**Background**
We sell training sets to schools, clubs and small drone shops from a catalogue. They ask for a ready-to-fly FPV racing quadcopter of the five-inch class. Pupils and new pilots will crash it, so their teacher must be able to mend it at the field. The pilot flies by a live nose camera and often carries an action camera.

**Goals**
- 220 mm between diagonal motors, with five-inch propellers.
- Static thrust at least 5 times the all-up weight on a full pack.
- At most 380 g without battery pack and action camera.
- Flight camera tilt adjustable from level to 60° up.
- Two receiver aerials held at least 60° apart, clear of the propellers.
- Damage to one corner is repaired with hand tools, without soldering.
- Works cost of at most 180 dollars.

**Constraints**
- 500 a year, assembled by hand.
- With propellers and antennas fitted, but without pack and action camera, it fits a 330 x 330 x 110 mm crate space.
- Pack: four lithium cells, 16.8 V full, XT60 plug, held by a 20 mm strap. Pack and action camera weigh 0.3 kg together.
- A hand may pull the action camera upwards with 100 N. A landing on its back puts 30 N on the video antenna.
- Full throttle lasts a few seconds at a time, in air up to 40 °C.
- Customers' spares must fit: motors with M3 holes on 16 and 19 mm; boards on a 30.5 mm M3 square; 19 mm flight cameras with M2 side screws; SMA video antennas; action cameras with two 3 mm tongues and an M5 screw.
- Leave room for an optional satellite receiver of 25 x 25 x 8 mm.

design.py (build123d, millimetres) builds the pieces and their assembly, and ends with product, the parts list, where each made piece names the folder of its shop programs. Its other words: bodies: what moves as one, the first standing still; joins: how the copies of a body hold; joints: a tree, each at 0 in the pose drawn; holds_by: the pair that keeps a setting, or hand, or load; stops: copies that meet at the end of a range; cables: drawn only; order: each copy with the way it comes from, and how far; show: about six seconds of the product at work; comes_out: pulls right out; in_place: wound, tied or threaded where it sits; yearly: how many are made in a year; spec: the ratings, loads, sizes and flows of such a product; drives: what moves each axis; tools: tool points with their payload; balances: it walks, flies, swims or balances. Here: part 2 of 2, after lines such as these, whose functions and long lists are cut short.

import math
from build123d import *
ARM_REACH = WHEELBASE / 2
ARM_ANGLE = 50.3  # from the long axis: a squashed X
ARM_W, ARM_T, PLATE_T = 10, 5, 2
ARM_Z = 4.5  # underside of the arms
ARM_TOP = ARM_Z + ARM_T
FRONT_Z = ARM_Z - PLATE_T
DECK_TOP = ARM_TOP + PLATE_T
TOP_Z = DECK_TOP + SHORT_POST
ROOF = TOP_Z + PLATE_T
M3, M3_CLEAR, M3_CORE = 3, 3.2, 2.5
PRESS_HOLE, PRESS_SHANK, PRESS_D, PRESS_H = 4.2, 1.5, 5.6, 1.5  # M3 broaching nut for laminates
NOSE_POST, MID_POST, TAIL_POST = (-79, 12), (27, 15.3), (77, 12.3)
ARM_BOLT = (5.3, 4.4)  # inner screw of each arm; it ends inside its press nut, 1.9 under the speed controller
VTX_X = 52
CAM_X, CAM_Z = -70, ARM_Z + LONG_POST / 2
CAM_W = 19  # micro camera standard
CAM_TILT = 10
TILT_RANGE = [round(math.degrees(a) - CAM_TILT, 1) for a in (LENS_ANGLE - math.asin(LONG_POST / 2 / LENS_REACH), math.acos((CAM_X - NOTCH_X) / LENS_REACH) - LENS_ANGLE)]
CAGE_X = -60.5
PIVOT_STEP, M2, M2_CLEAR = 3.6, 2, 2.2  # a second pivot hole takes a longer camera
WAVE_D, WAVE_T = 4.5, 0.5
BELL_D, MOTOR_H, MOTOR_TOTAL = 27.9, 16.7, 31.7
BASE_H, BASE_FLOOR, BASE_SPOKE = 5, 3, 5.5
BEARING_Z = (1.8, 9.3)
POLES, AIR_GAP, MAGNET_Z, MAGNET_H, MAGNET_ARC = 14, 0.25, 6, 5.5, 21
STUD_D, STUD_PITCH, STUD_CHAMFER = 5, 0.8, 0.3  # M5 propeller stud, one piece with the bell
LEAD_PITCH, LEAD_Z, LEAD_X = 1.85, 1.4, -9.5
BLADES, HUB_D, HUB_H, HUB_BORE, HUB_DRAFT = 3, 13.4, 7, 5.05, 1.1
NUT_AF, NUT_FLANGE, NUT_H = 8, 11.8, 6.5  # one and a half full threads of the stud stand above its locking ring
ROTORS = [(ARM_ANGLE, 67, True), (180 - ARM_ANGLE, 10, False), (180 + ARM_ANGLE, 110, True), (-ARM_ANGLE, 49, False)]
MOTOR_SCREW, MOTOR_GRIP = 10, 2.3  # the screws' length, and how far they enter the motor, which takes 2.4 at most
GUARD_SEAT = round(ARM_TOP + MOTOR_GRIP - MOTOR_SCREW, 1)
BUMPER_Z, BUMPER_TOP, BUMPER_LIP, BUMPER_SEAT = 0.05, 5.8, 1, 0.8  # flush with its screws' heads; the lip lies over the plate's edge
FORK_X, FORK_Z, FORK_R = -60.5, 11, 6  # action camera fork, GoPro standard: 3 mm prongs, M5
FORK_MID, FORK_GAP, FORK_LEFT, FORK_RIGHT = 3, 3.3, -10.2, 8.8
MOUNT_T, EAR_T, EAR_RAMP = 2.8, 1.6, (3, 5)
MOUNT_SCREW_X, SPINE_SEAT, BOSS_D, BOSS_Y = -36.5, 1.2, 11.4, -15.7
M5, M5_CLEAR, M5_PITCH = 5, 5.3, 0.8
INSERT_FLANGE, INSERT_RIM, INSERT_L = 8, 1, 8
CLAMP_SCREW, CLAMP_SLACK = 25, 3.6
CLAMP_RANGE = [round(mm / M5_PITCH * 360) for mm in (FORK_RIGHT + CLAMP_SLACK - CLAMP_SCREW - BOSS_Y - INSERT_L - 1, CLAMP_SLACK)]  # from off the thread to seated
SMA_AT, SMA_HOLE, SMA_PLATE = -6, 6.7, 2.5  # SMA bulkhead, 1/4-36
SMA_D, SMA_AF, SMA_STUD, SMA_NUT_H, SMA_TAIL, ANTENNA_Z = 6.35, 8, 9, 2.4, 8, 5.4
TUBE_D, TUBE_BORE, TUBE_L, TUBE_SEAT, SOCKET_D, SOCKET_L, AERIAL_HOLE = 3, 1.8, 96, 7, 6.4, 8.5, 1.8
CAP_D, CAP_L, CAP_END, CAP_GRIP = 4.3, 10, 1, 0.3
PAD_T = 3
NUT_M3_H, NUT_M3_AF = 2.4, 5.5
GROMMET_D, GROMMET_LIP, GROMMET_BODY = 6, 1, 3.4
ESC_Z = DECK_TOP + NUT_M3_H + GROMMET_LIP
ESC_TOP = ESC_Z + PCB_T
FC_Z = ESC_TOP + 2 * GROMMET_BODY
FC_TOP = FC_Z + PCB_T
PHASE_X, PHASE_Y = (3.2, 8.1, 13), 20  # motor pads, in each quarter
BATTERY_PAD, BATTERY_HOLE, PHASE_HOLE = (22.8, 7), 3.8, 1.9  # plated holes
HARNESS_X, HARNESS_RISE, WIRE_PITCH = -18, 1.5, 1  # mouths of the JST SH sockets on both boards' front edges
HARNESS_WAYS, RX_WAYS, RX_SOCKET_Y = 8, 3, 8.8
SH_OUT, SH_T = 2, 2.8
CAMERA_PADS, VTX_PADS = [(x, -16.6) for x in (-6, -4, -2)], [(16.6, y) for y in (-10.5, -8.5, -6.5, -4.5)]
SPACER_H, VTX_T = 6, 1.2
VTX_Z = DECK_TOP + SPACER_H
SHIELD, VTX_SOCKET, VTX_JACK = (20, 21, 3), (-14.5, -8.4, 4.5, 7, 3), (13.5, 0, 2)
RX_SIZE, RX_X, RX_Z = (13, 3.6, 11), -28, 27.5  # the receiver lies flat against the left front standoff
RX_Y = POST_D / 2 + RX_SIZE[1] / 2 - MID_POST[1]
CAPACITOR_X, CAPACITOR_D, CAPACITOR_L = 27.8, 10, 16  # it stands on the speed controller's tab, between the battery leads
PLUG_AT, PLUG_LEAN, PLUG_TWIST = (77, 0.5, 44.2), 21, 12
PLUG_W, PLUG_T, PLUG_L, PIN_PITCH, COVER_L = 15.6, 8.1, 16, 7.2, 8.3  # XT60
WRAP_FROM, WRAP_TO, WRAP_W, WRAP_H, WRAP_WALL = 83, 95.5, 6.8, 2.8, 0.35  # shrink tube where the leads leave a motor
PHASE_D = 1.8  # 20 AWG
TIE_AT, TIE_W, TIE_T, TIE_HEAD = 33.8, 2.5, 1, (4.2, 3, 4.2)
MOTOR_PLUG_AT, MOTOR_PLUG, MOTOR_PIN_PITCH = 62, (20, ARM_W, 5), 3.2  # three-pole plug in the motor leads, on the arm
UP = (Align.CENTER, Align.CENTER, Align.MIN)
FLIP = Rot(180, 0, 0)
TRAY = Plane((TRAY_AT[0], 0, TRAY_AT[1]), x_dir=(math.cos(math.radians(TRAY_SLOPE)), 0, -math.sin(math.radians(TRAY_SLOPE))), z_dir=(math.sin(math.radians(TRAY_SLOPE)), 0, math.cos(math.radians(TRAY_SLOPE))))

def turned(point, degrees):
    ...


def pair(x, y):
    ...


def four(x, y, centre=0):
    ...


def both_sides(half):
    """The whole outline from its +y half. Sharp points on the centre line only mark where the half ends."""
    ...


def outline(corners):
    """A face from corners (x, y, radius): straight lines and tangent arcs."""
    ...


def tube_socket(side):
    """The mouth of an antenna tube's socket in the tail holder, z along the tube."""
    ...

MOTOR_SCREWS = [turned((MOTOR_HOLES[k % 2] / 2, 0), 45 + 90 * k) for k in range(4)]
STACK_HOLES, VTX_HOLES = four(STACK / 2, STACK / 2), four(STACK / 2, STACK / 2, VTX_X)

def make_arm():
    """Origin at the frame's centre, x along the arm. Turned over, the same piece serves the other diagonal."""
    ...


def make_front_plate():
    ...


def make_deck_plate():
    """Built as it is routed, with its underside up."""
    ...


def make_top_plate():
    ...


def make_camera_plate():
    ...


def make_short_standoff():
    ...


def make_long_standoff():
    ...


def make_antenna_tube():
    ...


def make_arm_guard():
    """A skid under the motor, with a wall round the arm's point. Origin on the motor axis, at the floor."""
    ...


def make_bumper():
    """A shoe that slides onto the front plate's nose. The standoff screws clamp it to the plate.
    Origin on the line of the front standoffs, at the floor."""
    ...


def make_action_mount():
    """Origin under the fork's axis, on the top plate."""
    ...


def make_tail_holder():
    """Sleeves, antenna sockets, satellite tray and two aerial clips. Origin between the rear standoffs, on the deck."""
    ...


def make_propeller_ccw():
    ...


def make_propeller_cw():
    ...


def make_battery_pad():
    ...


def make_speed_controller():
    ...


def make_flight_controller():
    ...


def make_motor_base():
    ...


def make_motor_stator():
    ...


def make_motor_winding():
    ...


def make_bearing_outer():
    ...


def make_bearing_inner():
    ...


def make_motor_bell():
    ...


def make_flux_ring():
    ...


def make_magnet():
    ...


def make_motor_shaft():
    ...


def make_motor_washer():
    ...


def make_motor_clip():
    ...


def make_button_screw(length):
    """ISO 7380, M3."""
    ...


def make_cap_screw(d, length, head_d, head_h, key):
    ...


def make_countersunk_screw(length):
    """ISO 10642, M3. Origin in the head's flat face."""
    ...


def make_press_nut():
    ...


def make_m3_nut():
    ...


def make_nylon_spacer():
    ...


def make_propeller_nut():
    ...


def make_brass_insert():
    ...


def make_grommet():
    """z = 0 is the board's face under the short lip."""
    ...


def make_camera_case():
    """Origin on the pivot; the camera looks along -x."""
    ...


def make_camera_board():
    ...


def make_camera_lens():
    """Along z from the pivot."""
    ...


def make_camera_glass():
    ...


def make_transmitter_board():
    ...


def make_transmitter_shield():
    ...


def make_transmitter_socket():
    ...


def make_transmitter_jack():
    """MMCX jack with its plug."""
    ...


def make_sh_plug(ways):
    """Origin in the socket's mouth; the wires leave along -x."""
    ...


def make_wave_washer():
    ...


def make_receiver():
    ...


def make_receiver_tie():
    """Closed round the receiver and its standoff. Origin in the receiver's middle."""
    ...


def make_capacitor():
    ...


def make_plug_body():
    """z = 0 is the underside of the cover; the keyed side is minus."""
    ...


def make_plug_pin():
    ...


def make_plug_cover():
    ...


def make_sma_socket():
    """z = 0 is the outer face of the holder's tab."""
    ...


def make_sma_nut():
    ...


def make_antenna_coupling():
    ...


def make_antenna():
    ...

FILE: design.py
def make_tube_cap():
    with BuildPart() as cap:
        Cylinder(CAP_D / 2, CAP_L, align=UP)
        fillet(cap.edges().group_by(Axis.Z)[-1], 0.4 * CAP_D)
        Cylinder((TUBE_D - CAP_GRIP) / 2, CAP_L - CAP_END, align=UP, mode=Mode.SUBTRACT)
    return cap.part


def make_wire_sleeve():
    with BuildPart() as sleeve:
        with BuildSketch(Plane.YZ):
            with Locations((0, WRAP_H / 2)):
                RectangleRounded(WRAP_W, WRAP_H, 1.2)
                RectangleRounded(WRAP_W - 2 * WRAP_WALL, WRAP_H - 2 * WRAP_WALL, 1.2 - WRAP_WALL, mode=Mode.SUBTRACT)
        extrude(amount=WRAP_TO - WRAP_FROM)
    return sleeve.part


def make_motor_plug():
    """Plug and socket of one motor's three leads, mated. Origin in the middle, on the arm's top."""
    length, width, height = MOTOR_PLUG
    with BuildPart() as plug:
        Box(length, width, height, align=UP)
        chamfer(plug.edges().filter_by(Axis.X).group_by(Axis.Z)[-1], 0.4)
        with Locations((3, 0, height)):
            Box(0.3, width, 0.6, mode=Mode.SUBTRACT)  # the seam
    return plug.part


def make_cable_tie(load=((0, ARM_W / 2, 0), (PHASE_D + 0.5, LEAD_PITCH + 0.9, 1.5))):
    """Closed round an arm and its load, which is its three leads or their plug; z = 0 is the arm's top and the head lies on +y."""
    with BuildPart() as tie:
        with BuildSketch(Plane.YZ):
            bundle = outline(both_sides([(-ARM_T, ARM_W / 2, 0), *load])).rotate(Axis.Z, 90)
            add(bundle)
            offset(amount=TIE_T)
            add(bundle, mode=Mode.SUBTRACT)
        extrude(amount=TIE_W / 2, both=True)
        with Locations((0, ARM_W / 2 + 1.7, -ARM_T / 2)):
            Box(*TIE_HEAD)
        fillet(tie.edges().group_by(Axis.Y)[-1], 0.8)
    return tie.part


# ---------------------------------------------------------------- places

def at_height(spots, z, turn=Rot()):
    return [Pos(x, y, z) * turn for x, y in spots]


ARMS = [Rot(0, 0, heading) for heading, _, _ in ROTORS]
MOTORS = [arm * Pos(ARM_REACH, 0, ARM_TOP) for arm in ARMS]
HUBS = [Pos(motor.position) * Pos(0, 0, MOTOR_H) * Rot(0, 0, blade) for motor, (_, blade, _) in zip(MOTORS, ROTORS)]
CAMERA = Pos(CAM_X, 0, CAM_Z) * Rot(0, CAM_TILT, 0)
TAIL = Pos(TAIL_POST[0], 0, DECK_TOP)
SMA = TAIL * TRAY.location * Pos(SMA_AT, 0)
TUBES = [TAIL * tube_socket(side).location * Pos(0, 0, -TUBE_SEAT) for side in (-1, 1)]
PLUG = Pos(PLUG_AT) * Rot(0, PLUG_LEAN, 0) * Rot(0, 0, PLUG_TWIST)
VTX = Pos(VTX_X, 0, VTX_Z + VTX_T)
FORK = Pos(FORK_X, 0, ROOF + FORK_Z)
PIVOTS = [CAMERA * Pos(0, side * (CAM_W / 2 + PLATE_T)) * Rot(-90 * side, 0, 0) for side in (-1, 1)]
HARNESS_Z = (ESC_TOP + HARNESS_RISE, FC_Z - HARNESS_RISE)
RECEIVER, RX_PLUG = Pos(RX_X, RX_Y, RX_Z), Pos(HARNESS_X, RX_SOCKET_Y, FC_TOP + HARNESS_RISE)

if __name__ == "__main__":
    arm, guard, camera_plate, short_standoff, long_standoff = make_arm(), make_arm_guard(), make_camera_plate(), make_short_standoff(), make_long_standoff()
    base, stator, winding, bell, flux_ring, magnet = make_motor_base(), make_motor_stator(), make_motor_winding(), make_motor_bell(), make_flux_ring(), make_magnet()
    outer, inner, shaft, washer, clip = make_bearing_outer(), make_bearing_inner(), make_motor_shaft(), make_motor_washer(), make_motor_clip()
    cw, ccw, propeller_nut = make_propeller_cw(), make_propeller_ccw(), make_propeller_nut()
    arm_screw, frame_screw, post_screw, stack_screw, motor_screw = make_button_screw(10), make_button_screw(8), make_button_screw(16), make_countersunk_screw(20), make_button_screw(MOTOR_SCREW)
    mount_screw, spacer_screw, camera_screw = make_button_screw(8), make_button_screw(6), make_cap_screw(M2, 6, 3.8, 2, 1.5)
    press_nut, stack_nut, nylon_nut, spacer, grommet, pin = make_press_nut(), make_m3_nut(), make_m3_nut(), make_nylon_spacer(), make_grommet(), make_plug_pin()
    tube, cap, sleeve, tie = make_antenna_tube(), make_tube_cap(), make_wire_sleeve(), make_cable_tie()
    motor_plug, plug_tie = make_motor_plug(), make_cable_tie([(MOTOR_PLUG[2], ARM_W / 2, 0)])
    wave_washer, harness_plug = make_wave_washer(), make_sh_plug(HARNESS_WAYS)
    assembly = Compound(children=[
        Pos(0, 0, DECK_TOP) * FLIP * make_deck_plate(),  # Deck plate-1
        Pos(0, 0, FRONT_Z) * make_front_plate(),  # Front plate-1
        Pos(0, 0, TOP_Z) * make_top_plate(),  # Top plate-1
        *[place * Pos(0, 0, ARM_Z + ARM_T / 2) * Rot(180 * (k % 2), 0, 0) * arm for k, place in enumerate(ARMS)],  # Arm
        *[place * camera_plate for place in at_height(pair(CAGE_X, (CAM_W + PLATE_T) / 2), CAM_Z, Rot(90, 0, 0))],  # Camera plate
        *[place * short_standoff for place in at_height(four(*MID_POST) + pair(*TAIL_POST), DECK_TOP)],  # Short standoff
        *[place * long_standoff for place in at_height(pair(*NOSE_POST), ARM_Z)],  # Long standoff
        *[place * press_nut for place in at_height(four(*ARM_BOLT), DECK_TOP) + at_height([(MOUNT_SCREW_X, 0)], TOP_Z, FLIP)],  # Press nut
        *[place * arm_screw for place in at_height(four(*ARM_BOLT), FRONT_Z, FLIP)],  # Arm screw
        *[place * post_screw for place in at_height(four(*MID_POST), FRONT_Z, FLIP)],  # Standoff screw
        *[place * stack_screw for place in at_height(STACK_HOLES, ARM_TOP, FLIP)],  # Stack screw
        *[place * stack_nut for place in at_height(STACK_HOLES, DECK_TOP)],  # Stack nut
        *[place * frame_screw for place in at_height(pair(*NOSE_POST), FRONT_Z - BUMPER_SEAT, FLIP) + at_height(pair(*TAIL_POST), ARM_TOP, FLIP) + at_height(four(*MID_POST) + pair(*TAIL_POST), ROOF)],  # Frame screw
        *[place * mount_screw for place in at_height(pair(*NOSE_POST), ROOF + EAR_T)],  # Mount screw
        Pos(MOUNT_SCREW_X, 0, ROOF + SPINE_SEAT) * make_button_screw(5),  # Mount rear screw-1
        Pos(NOSE_POST[0], 0) * make_bumper(),  # Bumper-1
        Pos(FORK_X, 0, ROOF) * make_action_mount(),  # Action mount-1
        FORK * Pos(0, BOSS_Y) * Rot(-90, 0, 0) * make_brass_insert(),  # Brass insert-1
        FORK * Pos(0, FORK_RIGHT + CLAMP_SLACK) * Rot(-90, 0, 0) * make_cap_screw(M5, CLAMP_SCREW, 8.5, 3.5, 3),  # Clamp screw-1
        TAIL * make_tail_holder(),  # Tail holder-1
        Pos(0, 0, ROOF) * make_battery_pad(),  # Battery pad-1
        *[place * Pos(ARM_REACH, 0) * guard for place in ARMS],  # Arm guard
        *[place * Pos(x, y, GUARD_SEAT - ARM_TOP) * FLIP * motor_screw for place in MOTORS for x, y in MOTOR_SCREWS],  # Motor screw
        *[place * base for place in MOTORS],  # Motor base
        *[place * stator for place in MOTORS],  # Motor stator
        *[place * winding for place in MOTORS],  # Motor winding
        *[place * Pos(0, 0, z) * outer for place in MOTORS for z in BEARING_Z],  # Bearing outer ring
        *[place * Pos(0, 0, z) * inner for place in MOTORS for z in BEARING_Z],  # Bearing inner ring
        *[place * bell for place in MOTORS],  # Motor bell
        *[place * flux_ring for place in MOTORS],  # Flux ring
        *[place * Rot(0, 0, k * 360 / POLES) * magnet for place in MOTORS for k in range(POLES)],  # Magnet
        *[place * shaft for place in MOTORS],  # Motor shaft
        *[place * washer for place in MOTORS],  # Motor washer
        *[place * clip for place in MOTORS],  # Motor clip
        *[place * cw for place in HUBS[0::2]],  # Propeller CW
        *[place * ccw for place in HUBS[1::2]],  # Propeller CCW
        *[place * Pos(0, 0, HUB_H) * propeller_nut for place in HUBS],  # Propeller nut
        *[place * Pos(WRAP_FROM, 0, ARM_TOP) * sleeve for place in ARMS],  # Wire sleeve
        *[place * Pos(TIE_AT, 0, ARM_TOP) * Rot(0, 0, 180 * (k % 2)) * tie for k, place in enumerate(ARMS)],  # Cable tie
        *[place * Pos(MOTOR_PLUG_AT, 0, ARM_TOP) * motor_plug for place in ARMS],  # Motor plug
        *[place * Pos(MOTOR_PLUG_AT, 0, ARM_TOP) * plug_tie for place in ARMS],  # Plug tie
        Pos(0, 0, ESC_Z) * make_speed_controller(),  # Speed controller-1
        Pos(0, 0, FC_Z) * make_flight_controller(),  # Flight controller-1
        *[Pos(HARNESS_X, 0, z) * turn * harness_plug for z, turn in zip(HARNESS_Z, (Rot(), FLIP))],  # Harness plug
        *[place * grommet for place in at_height(STACK_HOLES, ESC_Z) + at_height(STACK_HOLES, FC_TOP, FLIP)],  # Grommet
        *[place * nylon_nut for place in at_height(STACK_HOLES, FC_TOP + GROMMET_LIP) + at_height(VTX_HOLES, VTX_Z + VTX_T)],  # Nylon nut
        *[place * spacer for place in at_height(VTX_HOLES, DECK_TOP)],  # Nylon spacer
        *[place * spacer_screw for place in at_height(VTX_HOLES, ARM_TOP, FLIP)],  # Spacer screw
        Pos(VTX_X, 0, VTX_Z) * make_transmitter_board(),  # Video transmitter-1
        VTX * make_transmitter_shield(),  # Transmitter shield-1
        VTX * Pos(VTX_SOCKET[:2]) * make_transmitter_socket(),  # Transmitter socket-1
        VTX * Pos(VTX_JACK[:2]) * make_transmitter_jack(),  # Transmitter jack-1
        RECEIVER * make_receiver(),  # Receiver-1
        RECEIVER * make_receiver_tie(),  # Receiver tie-1
        RX_PLUG * make_sh_plug(RX_WAYS),  # Receiver plug-1
        Pos(CAPACITOR_X, 0, ESC_TOP) * make_capacitor(),  # Capacitor-1
        CAMERA * make_camera_case(),  # Camera case-1
        CAMERA * make_camera_board(),  # Camera board-1
        CAMERA * Rot(0, -90, 0) * make_camera_lens(),  # Camera lens-1
        CAMERA * Rot(0, -90, 0) * make_camera_glass(),  # Camera glass-1
        *[place * wave_washer for place in PIVOTS],  # Wave washer
        *[place * Pos(0, 0, WAVE_T) * camera_screw for place in PIVOTS],  # Camera screw
        PLUG * make_plug_body(),  # Battery plug-1
        PLUG * make_plug_cover(),  # Plug cover-1
        *[PLUG * Pos(x, y) * pin for x, y in pair(0, PIN_PITCH / 2)],  # Plug pin
        SMA * make_sma_socket(),  # Antenna socket-1
        SMA * make_sma_nut(),  # Socket nut-1
        SMA * Pos(0, 0, ANTENNA_Z) * make_antenna_coupling(),  # Antenna coupling-1
        SMA * Pos(0, 0, ANTENNA_Z) * make_antenna(),  # Video antenna-1
        *[place * tube for place in TUBES],  # Antenna tube
        *[place * Pos(0, 0, TUBE_L + CAP_END - CAP_L) * cap for place in TUBES],  # Tube cap
    ])


# ---------------------------------------------------------------- product

def copies(name, first, last=None):
    return [f"{name}-{k}" for k in range(first, (last or first) + 1)]


def thread(male, d, pitch, start, end, x=0, y=0):
    return {"male": male, "d": d, "pitch": pitch, "from": [x, y, start], "to": [x, y, end]}


def put(names, way, travel=40):
    return {"put": names, "from": list(way), "travel": travel}


def axis_of(place):
    return [round(v, 5) for v in place.z_axis.direction]


def motor_fixed(n):
    return [f"Motor base-{n}", f"Motor stator-{n}", f"Motor winding-{n}", *copies("Bearing outer ring", 2 * n - 1, 2 * n)]


def motor_turning(n):
    return [f"Motor bell-{n}", f"Motor shaft-{n}", f"Flux ring-{n}", f"Motor washer-{n}", f"Motor clip-{n}", *copies("Bearing inner ring", 2 * n - 1, 2 * n), *copies("Magnet", POLES * (n - 1) + 1, POLES * n)]


def torque(amps):
    """N m at the propeller, after the motor's own losses."""
    return round((amps - IDLE_AMPS) * 30 / math.pi / KV, 3)


def unit(name, material, finish, grams, **more):
    return {"bought": name, "material": material, "finish": finish, "grams": grams, **more}


ABOVE, BELOW, LEFT, RIGHT, FRONT, REAR = (0, 0, 1), (0, 0, -1), (0, -1, 0), (0, 1, 0), (-1, 0, 0), (1, 0, 0)
ROTOR_NAMES = ["rear right rotor", "front right rotor", "front left rotor", "rear left rotor"]
PROPELLERS = ["Propeller CW-1", "Propeller CCW-1", "Propeller CW-2", "Propeller CCW-2"]
CAMERA_PARTS = ["Camera case-1", "Camera board-1", "Camera lens-1", "Camera glass-1"]
KV, IDLE_AMPS = 2300, 1.6
THRUST = 9.1  # newtons a rotor, at 16.8 V and 27 A
MOTOR = "brushless outrunner motor RS2205, 2300 KV, 16.8 V 27 A, M5 shaft"
FPV_CAMERA = "micro FPV camera 19 mm, 5 V 0.6 W"
TRANSMITTER = "5.8 GHz video transmitter module, 600 mW, 7 to 26 V 4 W"
XT60 = "XT60H battery plug, 60 A"
ANTENNA = "5.8 GHz lollipop antenna, SMA"
CARBON = {"material": "phenolic laminate", "finish": "#252527 plastic"}
PRINTED = {"material": "PA12", "finish": "#1e1e21 plastic"}
SMOKE = {"material": "PC", "finish": "#5c5e5a clear"}

RED, BLACK, YELLOW, WHITE = "#d42a1e rubber", "black rubber", "#e0c020 rubber", "white rubber"
TINNED = "nickel"


def spot(place, x, y, z):
    return tuple((place * Pos(x, y, z)).position)


def lead(d, finish, points, start, end, first="frame"):
    """A cable through points; it leaves along start, arrives along end, and runs smoothly between."""
    at = [Vector(p) for p in points]
    ways = [Vector(start), *[(b - a).normalized() * (c - b).length + (c - b).normalized() * (b - a).length for a, b, c in zip(at, at[1:], at[2:])], Vector(end)]
    return {"d": d, "finish": finish, "through": [[first if k == 0 else "frame", [round(v, 2) for v in p], [round(v, 3) for v in way.normalized()]] for k, (p, way) in enumerate(zip(at, ways))]}


def phase_leads(sx, sy):
    """Three 20 AWG wires along an arm, parted by the motor's plug, up between standoff and stack, round the stack screw and out to the pads."""
    inward = (-sx * math.cos(math.radians(ARM_ANGLE)), -sy * math.sin(math.radians(ARM_ANGLE)), 0)
    outer_end, inner_end = [(MOTOR_PLUG_AT + side * MOTOR_PLUG[0] / 2, MOTOR_PIN_PITCH, MOTOR_PLUG[2] / 2) for side in (1, -1)]
    to_plug = [*[(r, LEAD_PITCH, LEAD_Z) for r in (ARM_REACH + LEAD_X, WRAP_TO, WRAP_FROM, WRAP_FROM - 1.5)], outer_end]
    from_plug = [inner_end, *[(r, LEAD_PITCH, PHASE_D / 2) for r in (TIE_AT + 8, TIE_AT + 2)]]
    leads = []
    for k, loop, pad, slant in zip((1, 0, -1), PHASE_LOOPS, reversed(PHASE_X), (75, 30, 0)):
        outboard, along = [[turned((r, k * pitch, ARM_TOP + z), ARM_ANGLE) for r, pitch, z in way] for way in (to_plug, from_plug)]
        leads.append(lead(PHASE_D, BLACK, [(sx * x, sy * y, z) for x, y, z in outboard], inward, inward))
        points = [(sx * x, sy * y, z) for x, y, z in [*along, *loop, (pad, PHASE_Y, ESC_TOP + 1.4)]]
        leads.append(lead(PHASE_D, BLACK, points, inward, (sx * math.sin(math.radians(slant)), sy * math.cos(math.radians(slant)), -0.5)))
        leads.append(lead(2.8, TINNED, [(sx * pad, sy * PHASE_Y, ESC_TOP + z) for z in (2.2, 0)], BELOW, BELOW))
    return leads


def battery_lead(side, finish):
    """14 AWG, past the capacitor, over the transmitter, and up through the top plate's rear notch."""
    points = [(x, side * y, z) for x, y, z in [(*BATTERY_PAD, ESC_TOP), *BATTERY_WAY]]
    return lead(3.4, finish, points + [spot(PLUG, 0, side * PIN_PITCH / 2, z) for z in (0, COVER_L - 4)], ABOVE, axis_of(PLUG))


def harness_lead(k, finish):
    """One of the stack harness's wires, 30 long: either plug goes in by itself, and the upper board can be lifted off its screws."""
    y, back, middle = (k - (HARNESS_WAYS - 1) / 2) * WIRE_PITCH, HARNESS_X - SH_OUT, sum(HARNESS_Z) / 2
    bight = [(HARNESS_BIGHT[0] + x, y, middle + z) for x, z in (turned((HARNESS_BIGHT[1], 0), -angle) for angle in range(70, 291, 55))]
    return lead(0.6, finish, [(back, y, HARNESS_Z[0]), *bight, (back, y, HARNESS_Z[1])], FRONT, REAR)


def camera_lead(k, finish):
    """One of three twisted wires from the camera to the flight controller's left edge; the bight behind the camera is the slack for its tilt."""
    twisted = [(x, y + dy, z + dz) for n, (x, y, z) in enumerate(CAMERA_WAY) for dy, dz in [turned((0.8, 0), 300 - 120 * k + 45 * n)]]
    return lead(0.9, finish, [spot(CAMERA, 8.5, 0, k - 1), *twisted, CAMERA_DROPS[k], (*CAMERA_PADS[k], FC_TOP)], tuple(CAMERA.x_axis.direction), (0.2, -0.4, -1), "camera")


def receiver_lead(k, finish):
    """From the receiver's front end, round the stack harness, to its plug."""
    across = (1 - k) * WIRE_PITCH
    bight = [(x, y + across * lean, z + across * math.sqrt(1 - lean**2)) for (x, y, z), lean in zip(RX_WAY, (0, 0.5, 1))]
    return lead(0.9, finish, [spot(RECEIVER, -RX_SIZE[0] / 2, 0, RX_EXIT + across), *bight, spot(RX_PLUG, -SH_OUT, across, 0)], FRONT, REAR)


def transmitter_lead(k, finish):
    """Over the left battery lead's foot and down into the transmitter's socket."""
    return lead(0.9, finish, [(*VTX_PADS[k], FC_TOP), *VTX_WAYS[k], spot(VTX, VTX_SOCKET[0], VTX_SOCKET[1] + (k - 1.5) * 1.25, VTX_SOCKET[4])], (0.5, 0, 1), (0.5, 0, -1))


def aerial(side, way, tube):
    points = [spot(RECEIVER, RX_SIZE[0] / 2, 0, RX_EXIT + side), *way, *[spot(tube, 0, 0, z) for z in (TUBE_SEAT - SOCKET_L - 1, 2, 12, TUBE_L - 2)]]
    return lead(1, "grey rubber", points, REAR, axis_of(tube))


# The ways of the wires inside the frame, bent at about three diameters or more
PHASE_LOOPS = [[(20.4, 27.1, 10.5), (19.2, 19.1, 14.7), (20.1, 16.1, 16.6), (20.3, 13.7, 17.9), (17.5, 8.5, 20.2), (10, 8.6, 20.7), (7.7, 14.6, 20.1)],
               [(21.8, 25.8, 10.4), (20.2, 18.9, 13), (21, 14.6, 15.6), (20.9, 11.7, 16.9), (17, 6.5, 19.5), (8.9, 7.9, 19.1), (6.3, 15.2, 18.9)],
               [(22.9, 23.7, 10.5), (22.5, 16.9, 14.1), (23, 13.5, 16.4), (22.1, 9.8, 19.4), (16.8, 6.4, 21.3), (8.9, 6.9, 21), (4, 13.9, 20.1)]]
BATTERY_WAY = [(26.1, 7, 25.3), (34.6, 6.2, 30.6), (48.1, 4.3, 30.6), (62.5, 3.4, 30.6), (71.1, 3.6, 35.2)]
HARNESS_BIGHT = (-27.5, 5)  # x, radius
CAMERA_WAY = [(-54.5, -2.5, 16), (-43.4, 6.5, 18.7), (-36.4, -6.3, 18.1), (-33, -7.5, 18), (-25, -7.3, 20.6), (-19.8, -7.2, 26.8), (-13, -9.5, 29.7)]
CAMERA_DROPS = [(-8, -13.8, 28.6), (-6, -13.5, 28.6), (-4, -13.2, 28.6)]
RX_EXIT = 3.2  # wires and aerials leave the receiver above its tie
RX_WAY = [(-40, -4.7, 29.6), (-35, 5, 30.6), (-26.2, 10, 25.4)]
VTX_WAYS = [[(21, -11, 28.5), (30, -11.5, 27)], [(21, -9.5, 29.3), (30, -10.5, 28.5)], [(21, -8, 30), (30, -10, 29.8)], [(21, -6.5, 30.6), (30, -9.5, 31)]]
PIGTAIL_WAY = [(76.9, 3.9, 24.1), (73.6, 9.1, 28.8), (62.5, 7, 27.2), (62.5, -0.6, 23.7), (68.9, -3.7, 24.6), (76.7, -1.2, 28.2)]  # 60 long, so that it is plugged in before the holder slides down
AERIAL_WAYS = [[(-10, -10.5, 32), (10, -9, 33), (30, -9, 33), (50, -8.8, 29), (68, -6.3, 26.5), (76.3, -3.9, 24.7)],
               [(-14, -7, 32.5), (5, 7, 32.5), (30, 10.5, 32), (50, 8.9, 29.1), (68.1, 4.7, 27.4), (76.3, 3.4, 25.4)]]

# Supply and signals
# VBAT  4S pack at the XT60, 14.8 to 16.8 V, 60 A steadily and 108 A for some seconds: battery leads to the speed controller, with capacitor and suppressor across its inlet;
#       it feeds four bridges (27 A each, three phase leads and a three-pole plug to each motor) and, by the stack harness, the flight controller and the transmitter (0.3 A, transmitter leads)
# 10 V  speed controller's linear regulator, 20 mA: its four gate drivers
# 3.3 V speed controller's own step-down converter, 40 mA: its four processors and the shunt's amplifier
# 5 V   flight controller's step-down converter, 0.8 A: camera (0.12 A, camera leads), receiver (0.04 A, receiver leads), spare socket
# 3.3 V flight controller's linear regulator, 0.2 A: processor, gyro, barometer, video overlay, log memory
# The stack harness carries four throttle signals down and the pack's current up, at 25 mV an ampere. The motors are commutated by their back voltage and have no brakes or encoders.
# The flight controller limits each motor's output to 73 %, which gives 27 A at rest, and takes the throttle back when the pack gives more than 108 A.
# The speed controller switches a motor off whose back voltage fails (a blocked propeller), and all of them when its processors run hot.
# The pack is the pilot's own. As on all such aircraft there is no fuse; volts, amperes and the charge used are shown in the video.
# Stop: the radio's arming switch and the loss-of-signal failsafe end the throttle signals; pulling the XT60 cuts everything.
CABLES = [
    *[wire for sx in (1, -1) for sy in (1, -1) for wire in phase_leads(sx, sy)],
    battery_lead(1, RED),
    battery_lead(-1, BLACK),
    *[harness_lead(k, finish) for k, finish in enumerate([RED, BLACK, YELLOW, BLACK, WHITE, WHITE, WHITE, WHITE])],
    *[camera_lead(k, finish) for k, finish in enumerate([YELLOW, RED, BLACK])],
    *[receiver_lead(k, finish) for k, finish in enumerate([WHITE, RED, BLACK])],
    *[transmitter_lead(k, finish) for k, finish in enumerate([WHITE, RED, BLACK, YELLOW])],
    lead(1.4, BLACK, [spot(VTX, VTX_JACK[0] + 5, 0, VTX_JACK[2]), *PIGTAIL_WAY, spot(SMA, 0, 0, -SMA_TAIL)], REAR, axis_of(SMA)),
    *[aerial(side, way, tube) for side, way, tube in zip((-1, 1), AERIAL_WAYS, TUBES)],
]

product = {
    "name": "XY-5 220 mm FPV racing quadcopter",
    "yearly": 500,
    "pieces": {
        "Arm": {"folder": "arm", **CARBON},
        "Front plate": {"folder": "front_plate", **CARBON},
        "Deck plate": {"folder": "deck_plate", **CARBON},
        "Top plate": {"folder": "top_plate", **CARBON},
        "Camera plate": {"folder": "camera_plate", **CARBON},
        "Short standoff": {"folder": "short_standoff", "material": "aluminium 6061-T6", "finish": "black anodised"},
        "Long standoff": {"folder": "long_standoff", "material": "aluminium 6061-T6", "finish": "black anodised"},
        "Arm guard": {"folder": "arm_guard", **PRINTED},
        "Bumper": {"folder": "bumper", **PRINTED},
        "Action mount": {"folder": "action_mount", **PRINTED},
        "Tail holder": {"folder": "tail_holder", **PRINTED},
        "Battery pad": {"folder": "battery_pad", "material": "rubber", "finish": "#303032 rubber"},
        "Propeller CW": {"folder": "propeller_cw", **SMOKE},
        "Propeller CCW": {"folder": "propeller_ccw", **SMOKE},
        "Antenna tube": {"folder": "antenna_tube", "material": "PA6", "finish": "black plastic"},
        "Speed controller": {"folder": "speed_controller", "material": "FR4", "finish": "black plastic"},
        "Flight controller": {"folder": "flight_controller", "material": "FR4", "finish": "black plastic"},
        "Motor base": unit(MOTOR, "aluminium 7075", "#d8344e paint", 3.6, threads=[thread(False, M3, 0.5, 0, BASE_FLOOR, x, y) for x, y in MOTOR_SCREWS]),
        "Motor stator": unit(MOTOR, "electrical steel", "steel", 5.4),
        "Motor winding": unit(MOTOR, "copper", "copper", 5.2),
        "Bearing outer ring": unit(MOTOR, "bearing steel", "steel", 0.55),

        "Bearing inner ring": unit(MOTOR, "bearing steel", "steel", 0.25),
        "Motor bell": unit(MOTOR, "aluminium 7075", "black anodised", 3.7, threads=[thread(True, STUD_D, STUD_PITCH, MOTOR_H + 5, MOTOR_TOTAL)]),
        "Flux ring": unit(MOTOR, "mild steel", "black paint", 4.4),
        "Magnet": unit(MOTOR, "neodymium N52", "nickel", 0.3),
        "Motor shaft": unit(MOTOR, "hardened steel", "steel", 1.4),
        "Motor washer": unit(MOTOR, "brass", "brass", 0.03),
        "Motor clip": unit(MOTOR, "spring steel", "blackened steel", 0.1),
        "Propeller nut": unit("flanged nylon-insert lock nut M5, aluminium", "aluminium 7075", "black anodised", 0.8, threads=[thread(False, STUD_D, STUD_PITCH, 0, NUT_H)]),
        "Press nut": unit("knurled broaching nut M3 for laminates, KF2-M3", "steel", "zinc steel", 0.3, threads=[thread(False, M3, 0.5, -PRESS_SHANK, PRESS_H)]),
        # Screws through laminate take 0.6 N m; those that bear on a printed piece (motors, mount, bumper) 0.15 N m, which is 15 MPa under the head.
        # The top plate's screws go in dry, so that no standoff turns with them; the others with medium thread lock, which is not listed as a join
        "Arm screw": {"bought": "ISO7380 M3x10", "finish": "blackened steel"},
        "Standoff screw": {"bought": "ISO7380 M3x16", "finish": "blackened steel"},
        "Stack screw": {"bought": "ISO10642 M3x20", "finish": "zinc steel"},
        "Stack nut": {"bought": "ISO4032 M3", "finish": "zinc steel"},
        "Frame screw": {"bought": "ISO7380 M3x8", "finish": "blackened steel"},
        "Mount screw": {"bought": "ISO7380 M3x8", "finish": "stainless steel"},
        "Mount rear screw": {"bought": "ISO7380 M3x5", "finish": "stainless steel"},
        "Motor screw": {"bought": "ISO7380 M3x10", "finish": "stainless steel"},
        "Spacer screw": {"bought": "ISO7380 M3x6", "finish": "blackened steel"},
        "Camera screw": {"bought": "ISO4762 M2x6", "finish": "blackened steel"},
        "Wave washer": unit("light wave spring 2.2 x 4.5, free height 0.7, 40 N at 0.5 mm", "spring steel", "blackened steel", 0.03),  # the pair holds the tilt with 0.1 N m
        "Clamp screw": unit("low head socket screw DIN 7984 M5x25", "stainless steel", "stainless steel", 4.6, threads=[thread(True, M5, M5_PITCH, 0, -CLAMP_SCREW)]),
        "Brass insert": unit("flanged heat-set insert M5 x 8, brass, knurl 7.1 for a 6.4 hole", "brass", "brass", 1.3, threads=[thread(False, M5, M5_PITCH, 0, INSERT_L)]),
        "Nylon nut": unit("nylon hexagon nut M3", "PA6", "white plastic", 0.06, threads=[thread(False, M3, 0.5, 0, NUT_M3_H)]),
        "Nylon spacer": unit("male-female hexagon standoff M3 x 6 + 6, nylon", "PA6", "white plastic", 0.2, threads=[thread(False, M3, 0.5, 0, SPACER_H - 1), thread(True, M3, 0.5, SPACER_H, 2 * SPACER_H)]),
        "Grommet": unit("silicone damping grommet M3 for a 4 mm hole", "silicone", "black rubber", 0.12),
        "Harness plug": unit("JST SH plug SHR-08V, eight ways, 1 A", "PA6", "white plastic", 0.06),
        "Receiver plug": unit("JST SH plug SHR-03V, three ways, 1 A", "PA6", "white plastic", 0.03),
        "Wire sleeve": unit("heat-shrink tube 6 mm, 13 long", "polyolefin", "black plastic", 0.1),
        "Cable tie": unit("cable tie 2.5 x 100, nylon", "PA6", "white plastic", 0.2),
        "Motor plug": unit("three-pole motor plug MR30 with its socket, 15 A, 30 A for bursts", "PA6", "#ecc032 plastic", 3.5),
        "Plug tie": unit("cable tie 2.5 x 100, nylon", "PA6", "white plastic", 0.2),
        "Video transmitter": unit(TRANSMITTER, "FR4", "#a02a2a plastic", 3.6),
        "Transmitter shield": unit(TRANSMITTER, "nickel silver", "nickel", 1.6),
        "Transmitter socket": unit(TRANSMITTER, "PA6", "#efe8d2 plastic", 0.2),
        "Transmitter jack": unit(TRANSMITTER, "brass", "gold", 0.6),
        "Receiver": unit("2.4 GHz diversity receiver module, 5 V 0.2 W, sleeved", "FR4", "#34508c plastic", 1.6),
        "Receiver tie": unit("cable tie 2.5 x 100, nylon", "PA6", "black plastic", 0.2),
        "Capacitor": unit("low-ESR electrolytic capacitor 470 uF 35 V, 10 x 16", "aluminium", "black plastic", 2),
        "Camera case": unit(FPV_CAMERA, "ABS", "#8e1620 plastic", 2.4, threads=[{"male": False, "d": M2, "pitch": 0.4, "from": [0, side * CAM_W / 2, 0], "to": [0, side * (CAM_W / 2 - 4), 0]} for side in (1, -1)]),
        "Camera board": unit(FPV_CAMERA, "FR4", "black plastic", 1.4),
        "Camera lens": unit(FPV_CAMERA, "aluminium", "black anodised", 2.6),
        "Camera glass": unit(FPV_CAMERA, "glass", "#c4c4ca plastic", 0.6),
        "Battery plug": unit(XT60, "PA6", "#ecc032 plastic", 1.3),
        "Plug cover": unit(XT60, "PA6", "#48494c plastic", 0.7),
        "Plug pin": unit(XT60, "brass", "gold", 1.1),
        "Antenna socket": unit("SMA bulkhead socket 1/4-36 with 60 mm MMCX pigtail", "brass", "gold", 2.6, threads=[thread(True, SMA_D, 25.4 / 36, -SMA_PLATE, SMA_STUD)]),
        "Socket nut": unit("SMA panel nut 1/4-36 with lock washer", "brass", "gold", 0.5, threads=[thread(False, SMA_D, 25.4 / 36, 0, SMA_NUT_H)]),
        "Antenna coupling": unit(ANTENNA, "brass", "gold", 2.2, threads=[thread(False, SMA_D, 25.4 / 36, 0, SMA_STUD - ANTENNA_Z)]),
        "Video antenna": unit(ANTENNA, "ABS over coaxial cable", "black plastic", 4.4),
        "Tube cap": unit("vinyl end cap 3 mm", "rubber", "black rubber", 0.1),
    },
    "bodies": {
        "frame": ["Deck plate-1"],
        **{name: [*motor_turning(n), PROPELLERS[n - 1], f"Propeller nut-{n}"] for n, name in enumerate(ROTOR_NAMES, 1)},
        "camera": CAMERA_PARTS + copies("Camera screw", 1, 2) + copies("Wave washer", 1, 2),
        "clamp screw": ["Clamp screw-1"],
    },
    "joins": [
        *[[nut, "Deck plate-1", "press"] for nut in copies("Press nut", 1, 4)],
        ["Press nut-5", "Top plate-1", "press"],
        ["Brass insert-1", "Action mount-1", "press"],
        ["Battery pad-1", "Top plate-1", "glue"],
        *[["Receiver tie-1", other, "tie"] for other in ("Receiver-1", "Short standoff-1")],
        ["Capacitor-1", "Speed controller-1", "solder"],
        *[[f"Cable tie-{n}", f"Arm-{n}", "tie"] for n in range(1, 5)],
        *[[f"Plug tie-{n}", other, "tie"] for n in range(1, 5) for other in (f"Motor plug-{n}", f"Arm-{n}")],
        *[[f"Antenna tube-{n}", "Tail holder-1", "press"] for n in (1, 2)],
        *[[f"Antenna tube-{n}", f"Tube cap-{n}", "press"] for n in (1, 2)],
    ],
    "joints": [
        *[{"name": name, "type": "hinge", "on": "frame", "moves": name, "at": list(place.position), "axis": list(BELOW if clockwise else ABOVE)} for name, place, (_, _, clockwise) in zip(ROTOR_NAMES, MOTORS, ROTORS)],
        {"name": "camera tilt", "type": "hinge", "on": "frame", "moves": "camera", "at": [CAM_X, 0, CAM_Z], "axis": list(RIGHT), "range": TILT_RANGE, "holds_by": ["Wave washer-1", "Camera plate-1"]},
        {"name": "action camera clamp", "type": "screw", "on": "frame", "moves": "clamp screw", "at": list(FORK.position), "axis": list(LEFT), "pitch": M5_PITCH, "range": CLAMP_RANGE, "comes_out": True},
    ],
    "stops": [
        {"joint": "camera tilt", "at": TILT_RANGE[0], "between": ["Camera lens-1", "Front plate-1"]},
        {"joint": "camera tilt", "at": TILT_RANGE[1], "between": ["Camera lens-1", "Top plate-1"]},
        {"joint": "action camera clamp", "at": CLAMP_RANGE[1], "between": ["Clamp screw-1", "Action mount-1"]},
    ],
    # 25 A for 15 seconds, 27 A at most. At rest that turns the propeller at 22,000 rpm for 9 N; fast flight unloads it to 26,000 rpm.
    "drives": [{"joint": name, "by": [f"Motor stator-{n}", f"Motor bell-{n}"], "rated": torque(25), "peak": torque(27), "speed": 26000 * 6, "brake": False} for n, name in enumerate(ROTOR_NAMES, 1)],
    "tools": [{"on": "Top plate-1", "at": [0, 0, ROOF + PAD_T], "payload_kg": 0.3}],  # battery and action camera
    "balances": True,
    "cables": CABLES,
    "order": [
        {"put": ["Front plate-1"]},
        put(copies("Standoff screw", 1, 4), BELOW),  # they stand as pilots for the arms and the deck
        *[put([name], ABOVE) for name in copies("Arm", 1, 4)],
        {"group": "deck", "steps": [{"put": ["Deck plate-1"]}, put(copies("Press nut", 1, 4), ABOVE), put(copies("Stack screw", 1, 4), BELOW), put(copies("Stack nut", 1, 4), ABOVE),
                                    put(copies("Spacer screw", 1, 4), BELOW), put(copies("Nylon spacer", 1, 4), ABOVE),
                                    put(copies("Frame screw", 3, 4), BELOW), put(copies("Short standoff", 5, 6), ABOVE)]},
        put(["@deck"], ABOVE),
        put(copies("Short standoff", 1, 4), ABOVE),
        put(copies("Arm screw", 1, 4), BELOW),
        put(["Bumper-1"], FRONT),
        put(copies("Frame screw", 1, 2), BELOW),
        put(copies("Long standoff", 1, 2), ABOVE),
        *[put(motor_fixed(n) + motor_turning(n), ABOVE) for n in range(1, 5)],
        put(copies("Arm guard", 1, 4), BELOW),
        put(copies("Motor screw", 1, 16), BELOW),
        put(copies("Wire sleeve", 1, 4), ABOVE),  # shrunk on the motor leads, and laid on the arm with them
        {"put": copies("Cable tie", 1, 4), "in_place": "tied"},
        put(copies("Motor plug", 1, 4), ABOVE),
        {"put": copies("Plug tie", 1, 4), "in_place": "tied"},
        {"group": "speed controller", "steps": [{"put": ["Speed controller-1"]}, put(["Capacitor-1"], ABOVE), put(copies("Grommet", 1, 4), ABOVE, 10)]},  # the battery leads are soldered in here too
        put(["@speed controller"], ABOVE),
        put(["Harness plug-1"], FRONT, 10),
        {"group": "flight controller", "steps": [{"put": ["Flight controller-1"]}, put(copies("Grommet", 5, 8), BELOW, 10)]},
        put(["@flight controller"], ABOVE),
        put(copies("Nylon nut", 1, 4), ABOVE),
        put(["Harness plug-2"], FRONT, 10),
        put(["Receiver plug-1"], FRONT, 10),
        put(["Receiver-1"], ABOVE),
        {"put": ["Receiver tie-1"], "in_place": "tied"},
        put(["Video transmitter-1", "Transmitter shield-1", "Transmitter socket-1", "Transmitter jack-1"], ABOVE),
        put(copies("Nylon nut", 5, 8), ABOVE),
        {"group": "tail", "steps": [{"put": ["Tail holder-1"]}, put(["Antenna socket-1"], [-v for v in axis_of(SMA)], 14), put(["Socket nut-1"], axis_of(SMA), 20)]},
        put(["@tail"], ABOVE),
        {"group": "camera cage", "steps": [{"put": CAMERA_PARTS}, put(["Camera plate-1"], LEFT), put(["Camera plate-2"], RIGHT),
                                           *[put([f"{name}-{n}"], way) for n, way in ((1, LEFT), (2, RIGHT)) for name in ("Wave washer", "Camera screw")]]},
        put(["@camera cage"], ABOVE),
        {"group": "top", "steps": [{"put": ["Top plate-1"]}, put(["Press nut-5"], BELOW), put(["Battery pad-1"], ABOVE)]},
        put(["@top"], ABOVE),
        put(copies("Frame screw", 5, 10), ABOVE),
        {"group": "mount", "steps": [{"put": ["Action mount-1"]}, put(["Brass insert-1"], LEFT)]},
        put(["@mount"], ABOVE),
        put([*copies("Mount screw", 1, 2), "Mount rear screw-1"], ABOVE),
        put(["Clamp screw-1"], RIGHT),
        put(["Battery plug-1", "Plug cover-1", *copies("Plug pin", 1, 2)], ABOVE),  # soldered on with the speed controller, and only raised into the notch here
        put(["Antenna coupling-1", "Video antenna-1"], axis_of(SMA)),
        put(PROPELLERS, ABOVE),
        put(copies("Propeller nut", 1, 4), ABOVE),
        *[put([f"{name}-{n}"], axis_of(place)) for n, place in enumerate(TUBES, 1) for name in ("Antenna tube", "Tube cap")],
    ],
    "show": [
        {"move": {"camera tilt": 35}, "seconds": 1},
        {"move": {name: 360 for name in ROTOR_NAMES}, "seconds": 1.5},
        {"move": {name: 2880 for name in ROTOR_NAMES}, "seconds": 3, "steady": True},
        {"move": {"camera tilt": 0}, "seconds": 0.8},
    ],
    "spec": {"grams": 355, "volts": 16.8, "loads": [
        *[{"on": f"Motor base-{n}", "newtons": THRUST, "way": list(ABOVE)} for n in (1, 2)],  # the left arms mirror these
        {"on": "Action mount-1", "newtons": 100, "way": list(ABOVE), "at": [FORK_X, 0, ROOF + FORK_Z + FORK_R]},  # a hand on the action camera
        {"on": "Video antenna-1", "newtons": 30, "way": list(BELOW)},  # a landing on its back
    ]},
}
